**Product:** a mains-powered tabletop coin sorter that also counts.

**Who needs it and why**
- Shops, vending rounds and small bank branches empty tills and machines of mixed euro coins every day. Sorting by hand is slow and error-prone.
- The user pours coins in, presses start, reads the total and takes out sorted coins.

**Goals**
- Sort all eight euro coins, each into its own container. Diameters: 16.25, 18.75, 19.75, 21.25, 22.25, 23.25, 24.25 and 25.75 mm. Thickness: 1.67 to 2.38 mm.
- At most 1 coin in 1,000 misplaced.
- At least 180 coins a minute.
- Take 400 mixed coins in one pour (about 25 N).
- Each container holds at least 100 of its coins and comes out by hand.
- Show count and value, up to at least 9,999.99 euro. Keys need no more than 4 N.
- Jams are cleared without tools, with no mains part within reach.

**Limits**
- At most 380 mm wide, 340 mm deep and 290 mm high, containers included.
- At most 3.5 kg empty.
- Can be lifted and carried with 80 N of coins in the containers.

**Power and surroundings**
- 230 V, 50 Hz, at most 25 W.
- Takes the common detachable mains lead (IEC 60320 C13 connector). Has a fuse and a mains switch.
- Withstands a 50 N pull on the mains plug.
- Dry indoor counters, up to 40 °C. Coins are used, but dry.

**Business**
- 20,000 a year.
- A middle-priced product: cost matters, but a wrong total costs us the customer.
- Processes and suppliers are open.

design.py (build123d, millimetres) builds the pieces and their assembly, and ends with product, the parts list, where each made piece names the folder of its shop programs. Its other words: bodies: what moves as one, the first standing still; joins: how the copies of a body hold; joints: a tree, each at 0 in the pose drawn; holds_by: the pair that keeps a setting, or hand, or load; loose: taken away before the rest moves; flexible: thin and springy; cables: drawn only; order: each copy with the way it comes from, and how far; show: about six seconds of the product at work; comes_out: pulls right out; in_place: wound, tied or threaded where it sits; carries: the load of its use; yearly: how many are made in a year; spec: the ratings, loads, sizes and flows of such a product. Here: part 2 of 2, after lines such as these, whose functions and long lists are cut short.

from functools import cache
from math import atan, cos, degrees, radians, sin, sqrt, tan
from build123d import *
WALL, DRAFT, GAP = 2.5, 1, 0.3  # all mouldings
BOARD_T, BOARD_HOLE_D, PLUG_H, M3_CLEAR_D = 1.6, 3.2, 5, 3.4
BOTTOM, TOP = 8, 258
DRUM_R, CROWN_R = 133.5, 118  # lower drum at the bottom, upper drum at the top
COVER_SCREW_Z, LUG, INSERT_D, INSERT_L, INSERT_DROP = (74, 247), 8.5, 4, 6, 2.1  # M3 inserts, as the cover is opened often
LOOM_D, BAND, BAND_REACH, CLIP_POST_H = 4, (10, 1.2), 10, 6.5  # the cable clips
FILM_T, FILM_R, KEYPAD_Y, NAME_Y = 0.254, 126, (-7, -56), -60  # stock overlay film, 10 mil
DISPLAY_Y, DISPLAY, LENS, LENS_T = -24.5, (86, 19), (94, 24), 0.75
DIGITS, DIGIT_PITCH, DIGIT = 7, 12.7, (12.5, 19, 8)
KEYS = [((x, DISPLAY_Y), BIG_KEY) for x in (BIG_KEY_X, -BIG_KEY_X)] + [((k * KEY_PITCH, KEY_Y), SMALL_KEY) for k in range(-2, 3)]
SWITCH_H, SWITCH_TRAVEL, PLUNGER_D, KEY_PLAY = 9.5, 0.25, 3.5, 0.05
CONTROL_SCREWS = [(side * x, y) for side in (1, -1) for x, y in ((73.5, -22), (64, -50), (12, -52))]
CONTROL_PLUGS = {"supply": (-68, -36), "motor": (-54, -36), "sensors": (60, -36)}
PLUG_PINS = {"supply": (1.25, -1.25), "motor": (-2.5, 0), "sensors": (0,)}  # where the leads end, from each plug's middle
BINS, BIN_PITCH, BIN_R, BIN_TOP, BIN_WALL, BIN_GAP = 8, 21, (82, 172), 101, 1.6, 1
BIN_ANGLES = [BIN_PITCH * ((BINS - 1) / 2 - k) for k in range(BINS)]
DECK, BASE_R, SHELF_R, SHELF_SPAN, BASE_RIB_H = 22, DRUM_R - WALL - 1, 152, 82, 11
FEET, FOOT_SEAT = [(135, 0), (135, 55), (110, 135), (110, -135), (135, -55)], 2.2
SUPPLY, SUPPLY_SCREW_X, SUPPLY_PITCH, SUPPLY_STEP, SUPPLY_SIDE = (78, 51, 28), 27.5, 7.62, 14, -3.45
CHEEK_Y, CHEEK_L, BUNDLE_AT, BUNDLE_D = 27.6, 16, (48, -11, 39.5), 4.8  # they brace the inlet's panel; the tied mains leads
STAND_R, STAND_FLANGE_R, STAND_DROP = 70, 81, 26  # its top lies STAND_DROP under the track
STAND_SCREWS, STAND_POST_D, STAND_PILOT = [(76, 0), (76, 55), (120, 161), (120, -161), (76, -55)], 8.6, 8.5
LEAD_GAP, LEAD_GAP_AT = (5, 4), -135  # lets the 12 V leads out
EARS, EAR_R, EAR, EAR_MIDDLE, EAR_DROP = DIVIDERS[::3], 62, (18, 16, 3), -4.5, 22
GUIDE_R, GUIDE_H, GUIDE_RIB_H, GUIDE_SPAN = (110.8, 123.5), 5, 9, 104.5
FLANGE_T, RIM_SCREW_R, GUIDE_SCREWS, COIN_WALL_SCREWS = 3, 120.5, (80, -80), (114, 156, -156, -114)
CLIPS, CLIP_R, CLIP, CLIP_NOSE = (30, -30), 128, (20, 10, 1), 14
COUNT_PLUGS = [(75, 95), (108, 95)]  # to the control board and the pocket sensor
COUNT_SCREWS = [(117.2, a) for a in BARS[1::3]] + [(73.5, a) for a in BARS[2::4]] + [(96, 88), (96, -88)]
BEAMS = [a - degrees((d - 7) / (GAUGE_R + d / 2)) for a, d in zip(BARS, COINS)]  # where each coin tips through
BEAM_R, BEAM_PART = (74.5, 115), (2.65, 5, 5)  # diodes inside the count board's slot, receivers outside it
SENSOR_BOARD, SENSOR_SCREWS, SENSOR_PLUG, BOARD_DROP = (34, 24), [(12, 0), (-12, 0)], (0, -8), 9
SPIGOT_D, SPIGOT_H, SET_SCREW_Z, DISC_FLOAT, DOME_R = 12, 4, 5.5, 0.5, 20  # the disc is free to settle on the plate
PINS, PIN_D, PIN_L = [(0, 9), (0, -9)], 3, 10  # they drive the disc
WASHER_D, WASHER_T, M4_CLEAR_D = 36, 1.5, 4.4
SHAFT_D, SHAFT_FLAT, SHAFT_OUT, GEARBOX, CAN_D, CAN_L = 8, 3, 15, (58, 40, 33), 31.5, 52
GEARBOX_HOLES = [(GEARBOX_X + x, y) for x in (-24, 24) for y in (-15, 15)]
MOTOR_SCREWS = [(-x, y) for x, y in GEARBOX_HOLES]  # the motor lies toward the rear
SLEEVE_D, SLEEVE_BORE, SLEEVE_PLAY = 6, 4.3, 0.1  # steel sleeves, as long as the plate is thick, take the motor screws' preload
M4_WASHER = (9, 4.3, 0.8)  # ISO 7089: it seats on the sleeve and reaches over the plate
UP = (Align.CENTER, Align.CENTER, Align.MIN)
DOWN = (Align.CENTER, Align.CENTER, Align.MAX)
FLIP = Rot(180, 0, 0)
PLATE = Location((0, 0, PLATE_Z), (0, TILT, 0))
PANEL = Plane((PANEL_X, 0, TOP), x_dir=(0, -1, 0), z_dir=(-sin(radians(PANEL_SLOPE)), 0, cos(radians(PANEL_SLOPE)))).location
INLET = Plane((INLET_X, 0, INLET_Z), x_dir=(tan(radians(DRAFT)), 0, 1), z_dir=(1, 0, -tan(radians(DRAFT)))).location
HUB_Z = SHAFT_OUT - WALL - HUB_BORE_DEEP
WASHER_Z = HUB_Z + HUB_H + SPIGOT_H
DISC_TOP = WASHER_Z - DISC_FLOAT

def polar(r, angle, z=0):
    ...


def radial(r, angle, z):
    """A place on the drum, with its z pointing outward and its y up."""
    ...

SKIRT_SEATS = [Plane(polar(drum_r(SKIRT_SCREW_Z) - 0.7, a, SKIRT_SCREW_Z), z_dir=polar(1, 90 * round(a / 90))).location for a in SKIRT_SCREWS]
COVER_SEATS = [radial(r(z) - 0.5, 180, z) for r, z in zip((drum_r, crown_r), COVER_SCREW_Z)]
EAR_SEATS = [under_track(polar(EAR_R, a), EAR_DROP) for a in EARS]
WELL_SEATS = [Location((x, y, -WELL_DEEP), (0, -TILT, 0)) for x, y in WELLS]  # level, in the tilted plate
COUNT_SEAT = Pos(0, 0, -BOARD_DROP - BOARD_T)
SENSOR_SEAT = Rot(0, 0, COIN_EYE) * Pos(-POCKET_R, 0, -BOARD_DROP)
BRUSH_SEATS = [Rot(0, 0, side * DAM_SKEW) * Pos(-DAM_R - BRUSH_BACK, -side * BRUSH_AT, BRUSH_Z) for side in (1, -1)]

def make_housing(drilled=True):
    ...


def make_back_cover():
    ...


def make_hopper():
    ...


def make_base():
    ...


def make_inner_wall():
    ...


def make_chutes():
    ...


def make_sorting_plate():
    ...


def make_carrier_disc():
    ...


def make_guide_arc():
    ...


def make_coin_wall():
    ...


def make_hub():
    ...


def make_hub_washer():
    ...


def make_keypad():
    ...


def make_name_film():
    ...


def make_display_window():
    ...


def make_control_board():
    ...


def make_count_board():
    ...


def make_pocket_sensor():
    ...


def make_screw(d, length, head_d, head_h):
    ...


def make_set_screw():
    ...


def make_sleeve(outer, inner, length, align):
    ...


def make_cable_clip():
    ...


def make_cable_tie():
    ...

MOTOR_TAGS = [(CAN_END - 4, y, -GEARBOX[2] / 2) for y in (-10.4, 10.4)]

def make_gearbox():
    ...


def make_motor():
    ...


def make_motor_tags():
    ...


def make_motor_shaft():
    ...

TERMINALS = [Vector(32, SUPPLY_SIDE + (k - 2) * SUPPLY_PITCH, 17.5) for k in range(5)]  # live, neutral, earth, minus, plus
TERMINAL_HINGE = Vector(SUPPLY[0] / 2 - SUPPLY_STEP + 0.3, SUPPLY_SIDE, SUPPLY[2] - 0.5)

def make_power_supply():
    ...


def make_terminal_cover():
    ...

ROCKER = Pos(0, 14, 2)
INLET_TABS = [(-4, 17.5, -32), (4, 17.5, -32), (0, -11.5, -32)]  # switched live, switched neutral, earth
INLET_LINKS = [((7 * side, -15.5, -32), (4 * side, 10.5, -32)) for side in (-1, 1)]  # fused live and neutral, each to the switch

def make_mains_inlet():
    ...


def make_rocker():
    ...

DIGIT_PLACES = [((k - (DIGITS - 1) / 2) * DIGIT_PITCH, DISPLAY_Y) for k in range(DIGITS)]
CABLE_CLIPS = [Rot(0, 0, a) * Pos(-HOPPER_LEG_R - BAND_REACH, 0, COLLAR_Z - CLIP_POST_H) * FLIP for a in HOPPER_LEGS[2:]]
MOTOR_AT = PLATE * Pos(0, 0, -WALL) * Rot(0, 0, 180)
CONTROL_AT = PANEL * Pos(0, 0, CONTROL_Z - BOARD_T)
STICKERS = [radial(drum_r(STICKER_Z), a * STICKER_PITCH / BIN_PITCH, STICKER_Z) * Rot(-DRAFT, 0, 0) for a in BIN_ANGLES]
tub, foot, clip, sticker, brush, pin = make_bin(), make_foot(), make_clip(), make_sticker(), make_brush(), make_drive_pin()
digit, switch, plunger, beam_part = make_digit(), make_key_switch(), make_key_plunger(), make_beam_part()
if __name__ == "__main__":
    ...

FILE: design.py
    screw, board_screw, skirt_screw = make_screw(2.9, 9.5, 5.5, 2.4), make_screw(2.9, 8, 5.5, 2.4), make_screw(4.2, 13, 8, 3.5)
    supply_screw, cover_screw, motor_screw = make_screw(3, 4, 5.6, 2.4), make_screw(3, 8, 5.6, 2.4), make_screw(4, 8, 8, 3.1)

    cable_clip, washer, insert = make_cable_clip(), make_sleeve(7, 3.2, 0.5, UP), make_sleeve(INSERT_D, 3, INSERT_L, DOWN)
    motor_sleeve, motor_washer = make_sleeve(SLEEVE_D, SLEEVE_BORE, WALL, DOWN), make_sleeve(*M4_WASHER, UP)
    assembly = Compound(children=[
        make_base(),  # Base-1
        make_housing(),  # Housing-1
        make_back_cover(),  # Back cover-1
        make_hopper(),  # Hopper-1
        *[Rot(0, 0, a) * Pos(0, 0, DECK) * tub for a in BIN_ANGLES],  # Bin
        make_inner_wall(),  # Inner wall-1
        make_chutes(),  # Chutes-1
        PLATE * make_sorting_plate(),  # Sorting plate-1
        PLATE * make_carrier_disc(),  # Carrier disc-1
        PLATE * make_guide_arc(),  # Guide arc-1
        PLATE * make_coin_wall(),  # Coin wall-1
        *[PLATE * seat * brush for seat in BRUSH_SEATS],  # Brush
        *[PLATE * Rot(0, 0, a) * Pos(-CLIP_R, 0, GUIDE_H) * clip for a in CLIPS],  # Clip
        MOTOR_AT * Pos(0, 0, WALL + HUB_Z) * make_hub(),  # Hub-1
        PLATE * Pos(0, 0, WASHER_Z) * make_hub_washer(),  # Hub washer-1
        *[PLATE * Pos(*at, DISC_TOP) * pin for at in PINS],  # Drive pin
        PANEL * Pos(0, 0, -FILM_T) * make_keypad(),  # Keypad-1
        PANEL * Pos(0, 0, -FILM_T) * make_name_film(),  # Name film-1
        PANEL * Pos(0, DISPLAY_Y, -FILM_T - LENS_T) * make_display_window(),  # Display window-1
        *[STICKERS[k] * sticker for k in (0, 1, 3)],  # Copper sticker
        *[STICKERS[k] * sticker for k in (2, 4, 6)],  # Gold sticker
        *[STICKERS[k] * sticker for k in (5, 7)],  # Silver sticker
        CONTROL_AT * make_control_board(),  # Control board-1
        PLATE * COUNT_SEAT * make_count_board(),  # Count board-1
        PLATE * SENSOR_SEAT * Pos(0, 0, -BOARD_T) * make_pocket_sensor(),  # Pocket sensor-1
        *[CONTROL_AT * Pos(*at, BOARD_T) * digit for at in DIGIT_PLACES],  # LED digit
        *[CONTROL_AT * Pos(*at, BOARD_T) * switch for at, size in KEYS],  # Key switch
        *[CONTROL_AT * Pos(*at, BOARD_T) * plunger for at, size in KEYS],  # Key plunger
        *[PLATE * COUNT_SEAT * Rot(0, 0, a) * Pos(-BEAM_R[0], 0, BOARD_T) * Rot(0, 0, 180) * beam_part for a in BEAMS],  # Beam diode
        *[PLATE * COUNT_SEAT * Rot(0, 0, a) * Pos(-BEAM_R[1], 0, BOARD_T) * beam_part for a in BEAMS],  # Beam receiver
        MOTOR_AT * make_gearbox(),  # Gearbox-1
        MOTOR_AT * make_motor(),  # Motor-1
        MOTOR_AT * make_motor_tags(),  # Motor tags-1
        MOTOR_AT * make_motor_shaft(),  # Motor shaft-1
        Pos(0, 0, DECK) * make_power_supply(),  # Power supply-1
        Pos(0, 0, DECK) * make_terminal_cover(),  # Terminal cover-1
        INLET * make_mains_inlet(),  # Mains inlet-1
        INLET * ROCKER * Rot(0, -9, 0) * make_rocker(),  # Rocker-1
        Location(BUNDLE_AT, (0, 90, 0)) * make_cable_tie(),  # Cable tie-1
        *[Pos(polar(r, a, BOTTOM)) * foot for r, a in FEET],  # Foot
        *[Pos(polar(r, a, BOTTOM - FOOT_SEAT)) * FLIP * screw for r, a in FEET],  # Screw
        *[Pos(polar(r, a, DECK + WALL)) * screw for r, a in STAND_SCREWS],  # Screw
        *[Pos(p) * Pos(0, 0, EAR[2]) * screw for p in EAR_SEATS],  # Screw

        *[PLATE * seat * screw for seat in WELL_SEATS],  # Screw
        *[PLATE * Pos(polar(CLIP_R, a, GUIDE_H + CLIP[2])) * screw for a in CLIPS],  # Screw
        *[PLATE * Pos(polar(RIM_SCREW_R, a, FLANGE_T)) * screw for a in GUIDE_SCREWS + COIN_WALL_SCREWS],  # Screw
        *[place * Pos(BAND_REACH, 0, 2 * BAND[1] + 0.5) * screw for place in CABLE_CLIPS],  # Screw
        *[place * cable_clip for place in CABLE_CLIPS],  # Cable clip
        *[place * Pos(BAND_REACH, 0, 2 * BAND[1]) * washer for place in CABLE_CLIPS],  # Washer
        *[seat * Pos(0, 0, -INSERT_DROP) * insert for seat in COVER_SEATS],  # Insert
        *[seat * cover_screw for seat in COVER_SEATS],  # Cover screw
        *[PLATE * COUNT_SEAT * Pos(polar(r, a)) * FLIP * board_screw for r, a in COUNT_SCREWS],  # Board screw
        *[PLATE * SENSOR_SEAT * Pos(*at, -BOARD_T) * FLIP * board_screw for at in SENSOR_SCREWS],  # Board screw
        *[CONTROL_AT * Pos(*at) * FLIP * board_screw for at in CONTROL_SCREWS],  # Board screw
        *[seat * skirt_screw for seat in SKIRT_SEATS],  # Housing screw
        *[Pos(x, 0, DECK - WALL) * FLIP * supply_screw for x in (SUPPLY_SCREW_X, -SUPPLY_SCREW_X)],  # Supply screw
        *[PLATE * Pos(*at) * motor_sleeve for at in MOTOR_SCREWS],  # Motor sleeve
        *[PLATE * Pos(*at) * motor_washer for at in MOTOR_SCREWS],  # Motor washer
        *[PLATE * Pos(*at, M4_WASHER[2]) * motor_screw for at in MOTOR_SCREWS],  # Motor screw
        PLATE * Pos(0, 0, WASHER_Z + WASHER_T) * make_screw(4, 6, 8, 3.1),  # Hub screw-1
        PLATE * radial(SHAFT_FLAT + 8, 0, HUB_Z + SET_SCREW_Z) * make_set_screw(),  # Set screw-1
    ])


def copies(name, first, last):
    return [f"{name}-{k}" for k in range(first, last + 1)]


def made(name, material, finish, **more):
    return {name: {"folder": name.lower().replace(" ", "_"), "material": material, "finish": finish, **more}}


def put(names, way, travel):
    return {"put": names if isinstance(names, list) else [names], "from": way, "travel": travel}


def axis(place):
    return Plane(place).z_dir


def terminal(place, at, way):
    """A terminal, and the way in which its lead leaves it."""
    return (place * Pos(at)).position, axis(place * Plane((0, 0, 0), z_dir=way).location)


def lead(d, colour, start, via, stop):
    points = [start[0], *map(Vector, via), stop[0]]
    ways = [start[1], *[b - a for a, b in zip(points, points[2:])], -stop[1]]
    return {"d": d, "finish": f"{colour} plastic", "through": [["frame", point, way.normalized()] for point, way in zip(points, ways)]}


def loom(side, dx=0, dy=0):
    """From the control board through a clip, down past the plate's rim and round a slack loop"""
    way = ((-56, 94, 230), (-38, 104, 232), (-16, 109, 228), (25, 114, 170), (45, 114, 135), (62, 108, 100), (45, 110, 52), (22, 98, 33), (50, 88, 33))
    if side > 0:  # the power leads take a second turn, so that the housing lifts off with them in their clip
        way += ((74, 88, 40), (74, 90, 62), (46, 94, 72), (18, 88, 56), (24, 82, 34), (54, 84, 28), (68, 74, 27))
    return [(x + dx, side * y + dy, z + dx) for x, y, z in way]

def leads():
    supply = [terminal(Pos(0, 0, DECK), at, REAR) for at in TERMINALS]
    control = {name: [terminal(CONTROL_AT, (x + pin, y, -PLUG_H), BELOW) for pin in PLUG_PINS[name]] for name, (x, y) in CONTROL_PLUGS.items()}
    count = [terminal(PLATE * COUNT_SEAT, polar(r, a, -PLUG_H), BELOW) for r, a in COUNT_PLUGS]
    motor = [terminal(MOTOR_AT * Pos(-4, 0), tag, (-1, 0, 0)) for tag in MOTOR_TAGS]
    tied = [Vector(BUNDLE_AT) + at for at in ((0, -1.2, -0.6), (0, 0, 1.3), (0, 1.2, -0.6))]
    out = [[polar(r, LEAD_GAP_AT + turn, DECK + 1.5) for r in (STAND_FLANGE_R + 4, STAND_R, STAND_R - 10)] for turn in (-0.8, 0.8)]
    return [  # the mains leads end in fully insulated receptacles
        *[lead(2.2, colour, terminal(INLET, a, BELOW), [(INLET * Pos(2 * b[0], 0, -42)).position], terminal(INLET, b, BELOW)) for colour, (a, b) in zip(("brown", "blue"), INLET_LINKS)],
        *[lead(2.2, colour, terminal(INLET, tab, BELOW), [at + (4, 0, 0), at, at - (4, 0, 0)], screw) for colour, tab, at, screw in zip(("brown", "blue", "green"), INLET_TABS, tied, supply)],
        lead(1.6, "red", control["supply"][0], loom(1, -0.8, 0.8) + out[1] + [(44, 22, 36)], supply[4]),
        lead(1.6, "black", control["supply"][1], loom(1, -0.8, -0.8) + out[0] + [(48, 16, 36)], supply[3]),
        lead(1.6, "red", control["motor"][0], loom(1, 0.8, 0.8) + [(76, 50, 58), (86, 26, 64)], motor[0]),
        lead(1.6, "black", control["motor"][1], loom(1, 0.8, -0.8) + [(82, 50, 58), (90, 28, 63), (91, 2, 63)], motor[1]),
        lead(LOOM_D, "grey", control["sensors"][0], loom(-1) + [(45, -75, 70), (8, -78, 104)], count[0]),
        lead(2.4, "grey", count[1], [(4, -104, 100), (20, -88, 82)], terminal(PLATE * SENSOR_SEAT, (*SENSOR_PLUG, -BOARD_T - PLUG_H), BELOW)),
    ]


BLACK, GREY = "#17181b plastic", "#35393e plastic"
ABOVE, BELOW, REAR, TRACK, FACE = (0, 0, 1), (0, 0, -1), (1, 0, 0), axis(PLATE), axis(PANEL)
MOTOR = "worm gear motor 12 V 30 rpm, 1.8 N m, 58 x 40, shaft 8 mm"  # the control board chops it to 12 rpm, and holds it to its rated 1.2 A in a jam
MAINS = "IEC appliance inlet with switch and fuse, C14, 10 A, snap-in, 2 mm"  # its drawer holds a 5 x 20 fuse, T 1 A
POWER = "enclosed power supply 12 V 25 W, 2.1 A, 78 x 51 x 28"
SWITCH = "tactile switch 6 x 6 x 9.5, surface mount, 2 N"  # the embossed film adds 1 to 1.5 N
STICKER_COPIES = ["Copper sticker-1", "Copper sticker-2", "Gold sticker-1", "Copper sticker-3", "Gold sticker-2", "Silver sticker-1", "Gold sticker-3", "Silver sticker-2"]

product = {
    "name": "Coin counter and sorter",
    "yearly": 20000,
    "pieces": {
        **made("Housing", "ABS V0", BLACK), **made("Back cover", "ABS V0", BLACK), **made("Hopper", "ABS", BLACK), **made("Base", "ABS V0", BLACK),
        **made("Bin", "PS", "#1b202b plastic"), **made("Inner wall", "ABS V0", BLACK), **made("Chutes", "ABS", BLACK),
        **made("Sorting plate", "ABS", GREY), **made("Carrier disc", "acetal (POM)", "#6f7378 plastic"), **made("Guide arc", "ABS", GREY), **made("Coin wall", "ABS", BLACK),
        **made("Clip", "stainless spring steel 301", "stainless steel"), **made("Hub washer", "steel DC01", "zinc steel"),
        **made("Hub", "free-cutting steel 11SMnPb30", "blackened steel"),
        **made("Keypad", "PC", "#4c5058 plastic"), **made("Name film", "PET", "#9a9ca4 plastic"), **made("Display window", "PC", "clear"),
        **made("Copper sticker", "PET", "#d39a76 plastic", folder="sticker"), **made("Gold sticker", "PET", "#b5ab62 plastic", folder="sticker"),
        **made("Silver sticker", "PET", "#b9b9b4 plastic", folder="sticker"),
        **made("Control board", "FR4", "green"), **made("Count board", "FR4", "green"), **made("Pocket sensor", "FR4", "green"),
        "LED digit": {"bought": "seven-segment LED digit 14.2 mm, green, common cathode, 0.05 W", "material": "PBT", "finish": "#8b8984 plastic", "grams": 2},
        "Key switch": {"bought": SWITCH, "material": "pa6", "finish": "black plastic", "grams": 0.25},
        "Key plunger": {"bought": SWITCH, "material": "pom", "finish": "grey plastic", "grams": 0.1},
        "Beam diode": {"bought": "infrared diode, side-looking, 950 nm, 5 x 5 x 2.65", "material": "pc", "finish": "clear", "grams": 0.2},
        "Beam receiver": {"bought": "phototransistor, side-looking, with daylight filter, 950 nm, 5 x 5 x 2.65", "material": "pc", "finish": "black plastic", "grams": 0.2},
        "Gearbox": {"bought": MOTOR, "material": "zinc alloy", "finish": "zinc alloy", "grams": 230,
                    "threads": [{"male": False, "d": 4, "pitch": 0.7, "from": [x, y, 0], "to": [x, y, -6]} for x, y in GEARBOX_HOLES]},
        "Motor": {"bought": MOTOR, "material": "nickel steel", "finish": "nickel", "grams": 160},
        "Motor tags": {"bought": MOTOR, "material": "brass", "finish": "brass", "grams": 0.2},
        "Motor shaft": {"bought": MOTOR, "material": "steel", "finish": "steel", "grams": 19},
        "Power supply": {"bought": POWER, "material": "aluminium", "finish": "aluminium", "grams": 170,
                         "threads": [{"male": False, "d": 3, "pitch": 0.5, "from": [x, 0, 0], "to": [x, 0, 2]} for x in (SUPPLY_SCREW_X, -SUPPLY_SCREW_X)]},
        "Terminal cover": {"bought": POWER, "material": "pc", "finish": "clear", "grams": 1},
        "Cable clip": {"bought": "nylon P-clip 4 mm, 10 wide, M4, black", "material": "pa6", "finish": "black plastic", "grams": 0.5},
        "Cable tie": {"bought": "cable tie 2.5 x 100, nylon, 80 N", "material": "pa66", "finish": "natural white nylon", "grams": 0.3, "flexible": True},
        "Brush": {"bought": "strip brush, 4 mm back, nylon bristles 0.4 x 12, cut to 30", "material": "pa6", "finish": "black plastic", "grams": 2},
        "Drive pin": {"bought": "slotted spring pin ISO 8752 3 x 10, heavy duty, 6.32 kN", "material": "spring steel", "finish": "oiled spring steel", "grams": 0.33, "flexible": True},
        "Mains inlet": {"bought": MAINS, "material": "pa6", "finish": "black plastic", "grams": 27},
        "Rocker": {"bought": MAINS, "material": "pc", "finish": "red plastic", "grams": 1.5},
        "Foot": {"bought": "rubber foot 15 x 8, screw hole M3, 5 kg", "material": "rubber", "finish": "black rubber", "grams": 1.6},
        "Screw": {"bought": "TAPPING 2.9x9.5"}, "Board screw": {"bought": "TAPPING 2.9x8"}, "Housing screw": {"bought": "TAPPING 4.2x13"},
        "Washer": {"bought": "ISO7089 M3"}, "Motor washer": {"bought": "ISO7089 M4"},
        "Motor sleeve": {"bought": "steel spacer sleeve M4 x 2.5, bore 4.3, outside 6, zinc plated", "material": "steel", "finish": "zinc steel", "grams": 0.3},
        "Supply screw": {"bought": "ISO7045 M3x4"}, "Cover screw": {"bought": "ISO7045 M3x8"}, "Insert": {"bought": "INSERT M3x6"},
        # the screws of the drive have a nylon locking patch
        "Hub screw": {"bought": "ISO7045 M4x6"}, "Motor screw": {"bought": "ISO7045 M4x8"}, "Set screw": {"bought": "ISO4026 M4x8"},
    },
    "bodies": {
        "frame": ["Base-1"],
        "disc": ["Motor shaft-1", "Hub-1", "Set screw-1", "Carrier disc-1", "Hub washer-1", "Hub screw-1", *copies("Drive pin", 1, 2)],
        "hopper": ["Hopper-1"], "rocker": ["Rocker-1"], "terminal cover": ["Terminal cover-1"],
        **{f"bin {k}": [f"Bin-{k}"] for k in range(1, BINS + 1)},
        **{f"key {k}": [f"Key plunger-{k}"] for k in range(1, len(KEYS) + 1)},
    },
    "joins": [
        ["Mains inlet-1", "Base-1", "snap"], ["Display window-1", "Keypad-1", "glue"],
        *[[name, "Coin wall-1", "glue"] for name in copies("Brush", 1, 2)], *[[name, "Hub-1", "press"] for name in copies("Drive pin", 1, 2)],
        *[[name, "Housing-1", "glue"] for name in ["Keypad-1", "Name film-1", *STICKER_COPIES]],
        *[[name, "Housing-1", "press"] for name in copies("Insert", 1, 2)],  # knurled, and melted in hot
        *[[name, "Control board-1", "solder"] for name in copies("LED digit", 1, DIGITS) + copies("Key switch", 1, len(KEYS))],
        *[[name, "Count board-1", "solder"] for name in copies("Beam diode", 1, BINS) + copies("Beam receiver", 1, BINS)],
    ],
    "joints": [
        {"name": "sort", "type": "hinge", "on": "frame", "moves": "disc", "at": PLATE.position, "axis": -TRACK},
        {"name": "open", "type": "slide", "on": "frame", "moves": "hopper", "at": (0, 0, TOP), "axis": ABOVE, "range": [0, 100], "loose": True},
        {"name": "power", "type": "hinge", "on": "frame", "moves": "rocker", "at": (INLET * ROCKER).position, "axis": Plane(INLET).y_dir, "range": [0, 18]},
        {"name": "wire", "type": "hinge", "on": "frame", "moves": "terminal cover", "at": TERMINAL_HINGE + (0, 0, DECK), "axis": (0, -1, 0), "range": [0, 95],
         "holds_by": ["Terminal cover-1", "Power supply-1"]},  # it clicks shut on the terminal block
        *[{"name": f"draw {k}", "type": "slide", "on": "frame", "moves": f"bin {k}", "at": polar(DRUM_R, a, DECK), "axis": polar(1, a), "range": [0, BIN_R[1] - BIN_R[0]], "comes_out": True}
          for k, a in enumerate(BIN_ANGLES, 1)],
        *[{"name": f"press {k}", "type": "slide", "on": "frame", "moves": f"key {k}", "at": (PANEL * Pos(*at)).position, "axis": -FACE, "range": [0, SWITCH_TRAVEL]}
          for k, (at, size) in enumerate(KEYS, 1)],
    ],
    "cables": leads(),
    "carries": [{"on": ["Hopper-1"], "newtons": 30}, {"on": copies("Bin", 1, BINS), "newtons": 90}],
    "spec": {"size": [306, 345, 258], "volts": 230, "watts": 19,
             "work": [{"drive": "sort", "by": "motor", "out": "sort", "travel": 360, "newtons": 1550, "rated": 1800}],
             "loads": [{"joint": "sort", "newton_metres": 1.8}]},
    "order": [
        put("Base-1", ABOVE, 30), put(copies("Foot", 1, 5), BELOW, 20), put(copies("Screw", 1, 5), BELOW, 20),
        put(["Power supply-1", "Terminal cover-1"], ABOVE, 30), put(copies("Supply screw", 1, 2), BELOW, 25),
        put(["Mains inlet-1", "Rocker-1"], axis(INLET), 50), {"put": ["Cable tie-1"], "in_place": "tied"},
        put("Inner wall-1", ABOVE, 40), put(copies("Screw", 6, 10), ABOVE, 150),
        put("Chutes-1", ABOVE, 70), put(copies("Screw", 11, 13), ABOVE, 60),
        {"group": "plate", "steps": [
            put("Sorting plate-1", TRACK, 30), put(["Gearbox-1", "Motor-1", "Motor tags-1", "Motor shaft-1"], -TRACK, 30),
            *[put(copies(name, 1, 4), TRACK, 20) for name in ("Motor sleeve", "Motor washer", "Motor screw")],
            {"group": "count", "steps": [
                put("Count board-1", TRACK, 20), put(copies("Beam diode", 1, BINS) + copies("Beam receiver", 1, BINS), TRACK, 20)]},
            put("@count", -TRACK, 20), put("Pocket sensor-1", -TRACK, 20), put(copies("Board screw", 1, 9), -TRACK, 20),
            {"group": "hub", "steps": [put("Hub-1", TRACK, 20), put(copies("Drive pin", 1, 2), TRACK, 20)]},
            put("@hub", TRACK, 20), put("Set screw-1", -Plane(PLATE).x_dir, 20)]},
        put("@plate", ABOVE, 140), put(copies("Screw", 14, 17), ABOVE, 90),
        put("Carrier disc-1", TRACK, 30), put("Hub washer-1", TRACK, 20), put("Hub screw-1", TRACK, 20),
        put("Guide arc-1", TRACK, 30), put(copies("Clip", 1, 2), TRACK, 30), put(copies("Screw", 18, 21), TRACK, 30),
        {"group": "bowl", "steps": [put("Coin wall-1", TRACK, 30), put(copies("Brush", 1, 2), -TRACK, 30)]},
        put("@bowl", TRACK, 30), put(copies("Screw", 22, 25), TRACK, 90),
        {"group": "control", "steps": [
            put("Control board-1", FACE, 20), *[put(name, FACE, 20) for name in copies("LED digit", 1, DIGITS)],
            *[put([f"Key switch-{k}", f"Key plunger-{k}"], FACE, 20) for k in range(1, len(KEYS) + 1)]]},
        {"group": "housing", "steps": [
            put("Housing-1", ABOVE, 30), *[put(f"Insert-{k}", axis(seat), 20) for k, seat in enumerate(COVER_SEATS, 1)],
            {"put": ["@control"], "path": [-FACE * 30, (0, 0, -240)]},
            *[{"put": [name], "path": [-FACE * 20, (0, 0, -240)]} for name in copies("Board screw", 10, 15)],
            put(copies("Cable clip", 1, 2), BELOW, 260), put(copies("Washer", 1, 2), BELOW, 260), put(copies("Screw", 26, 27), BELOW, 260),
            put("Display window-1", FACE, 30), put(["Keypad-1", "Name film-1"], FACE, 30),
            *[put(name, axis(place), 20) for name, place in zip(STICKER_COPIES, STICKERS)]]},
        put("@housing", ABOVE, 220),
        *[put(f"Housing screw-{k}", axis(seat), 30) for k, seat in enumerate(SKIRT_SEATS, 1)],
        put("Back cover-1", REAR, 80), put(copies("Cover screw", 1, 2), REAR, 30), put("Hopper-1", ABOVE, 100),
        *[put(f"Bin-{k}", polar(1, a), 100) for k, a in enumerate(BIN_ANGLES, 1)],
    ],
    "show": [
        {"move": {"power": 18}, "seconds": 0.3}, {"light": True, "seconds": 0.4},
        {"move": {"press 1": SWITCH_TRAVEL}, "seconds": 0.2}, {"move": {"press 1": 0}, "seconds": 0.2},
        {"move": {"sort": 216}, "seconds": 3, "steady": True},
        {"move": {"draw 2": 60}, "seconds": 1}, {"move": {"draw 2": 0}, "seconds": 1},
    ],
}
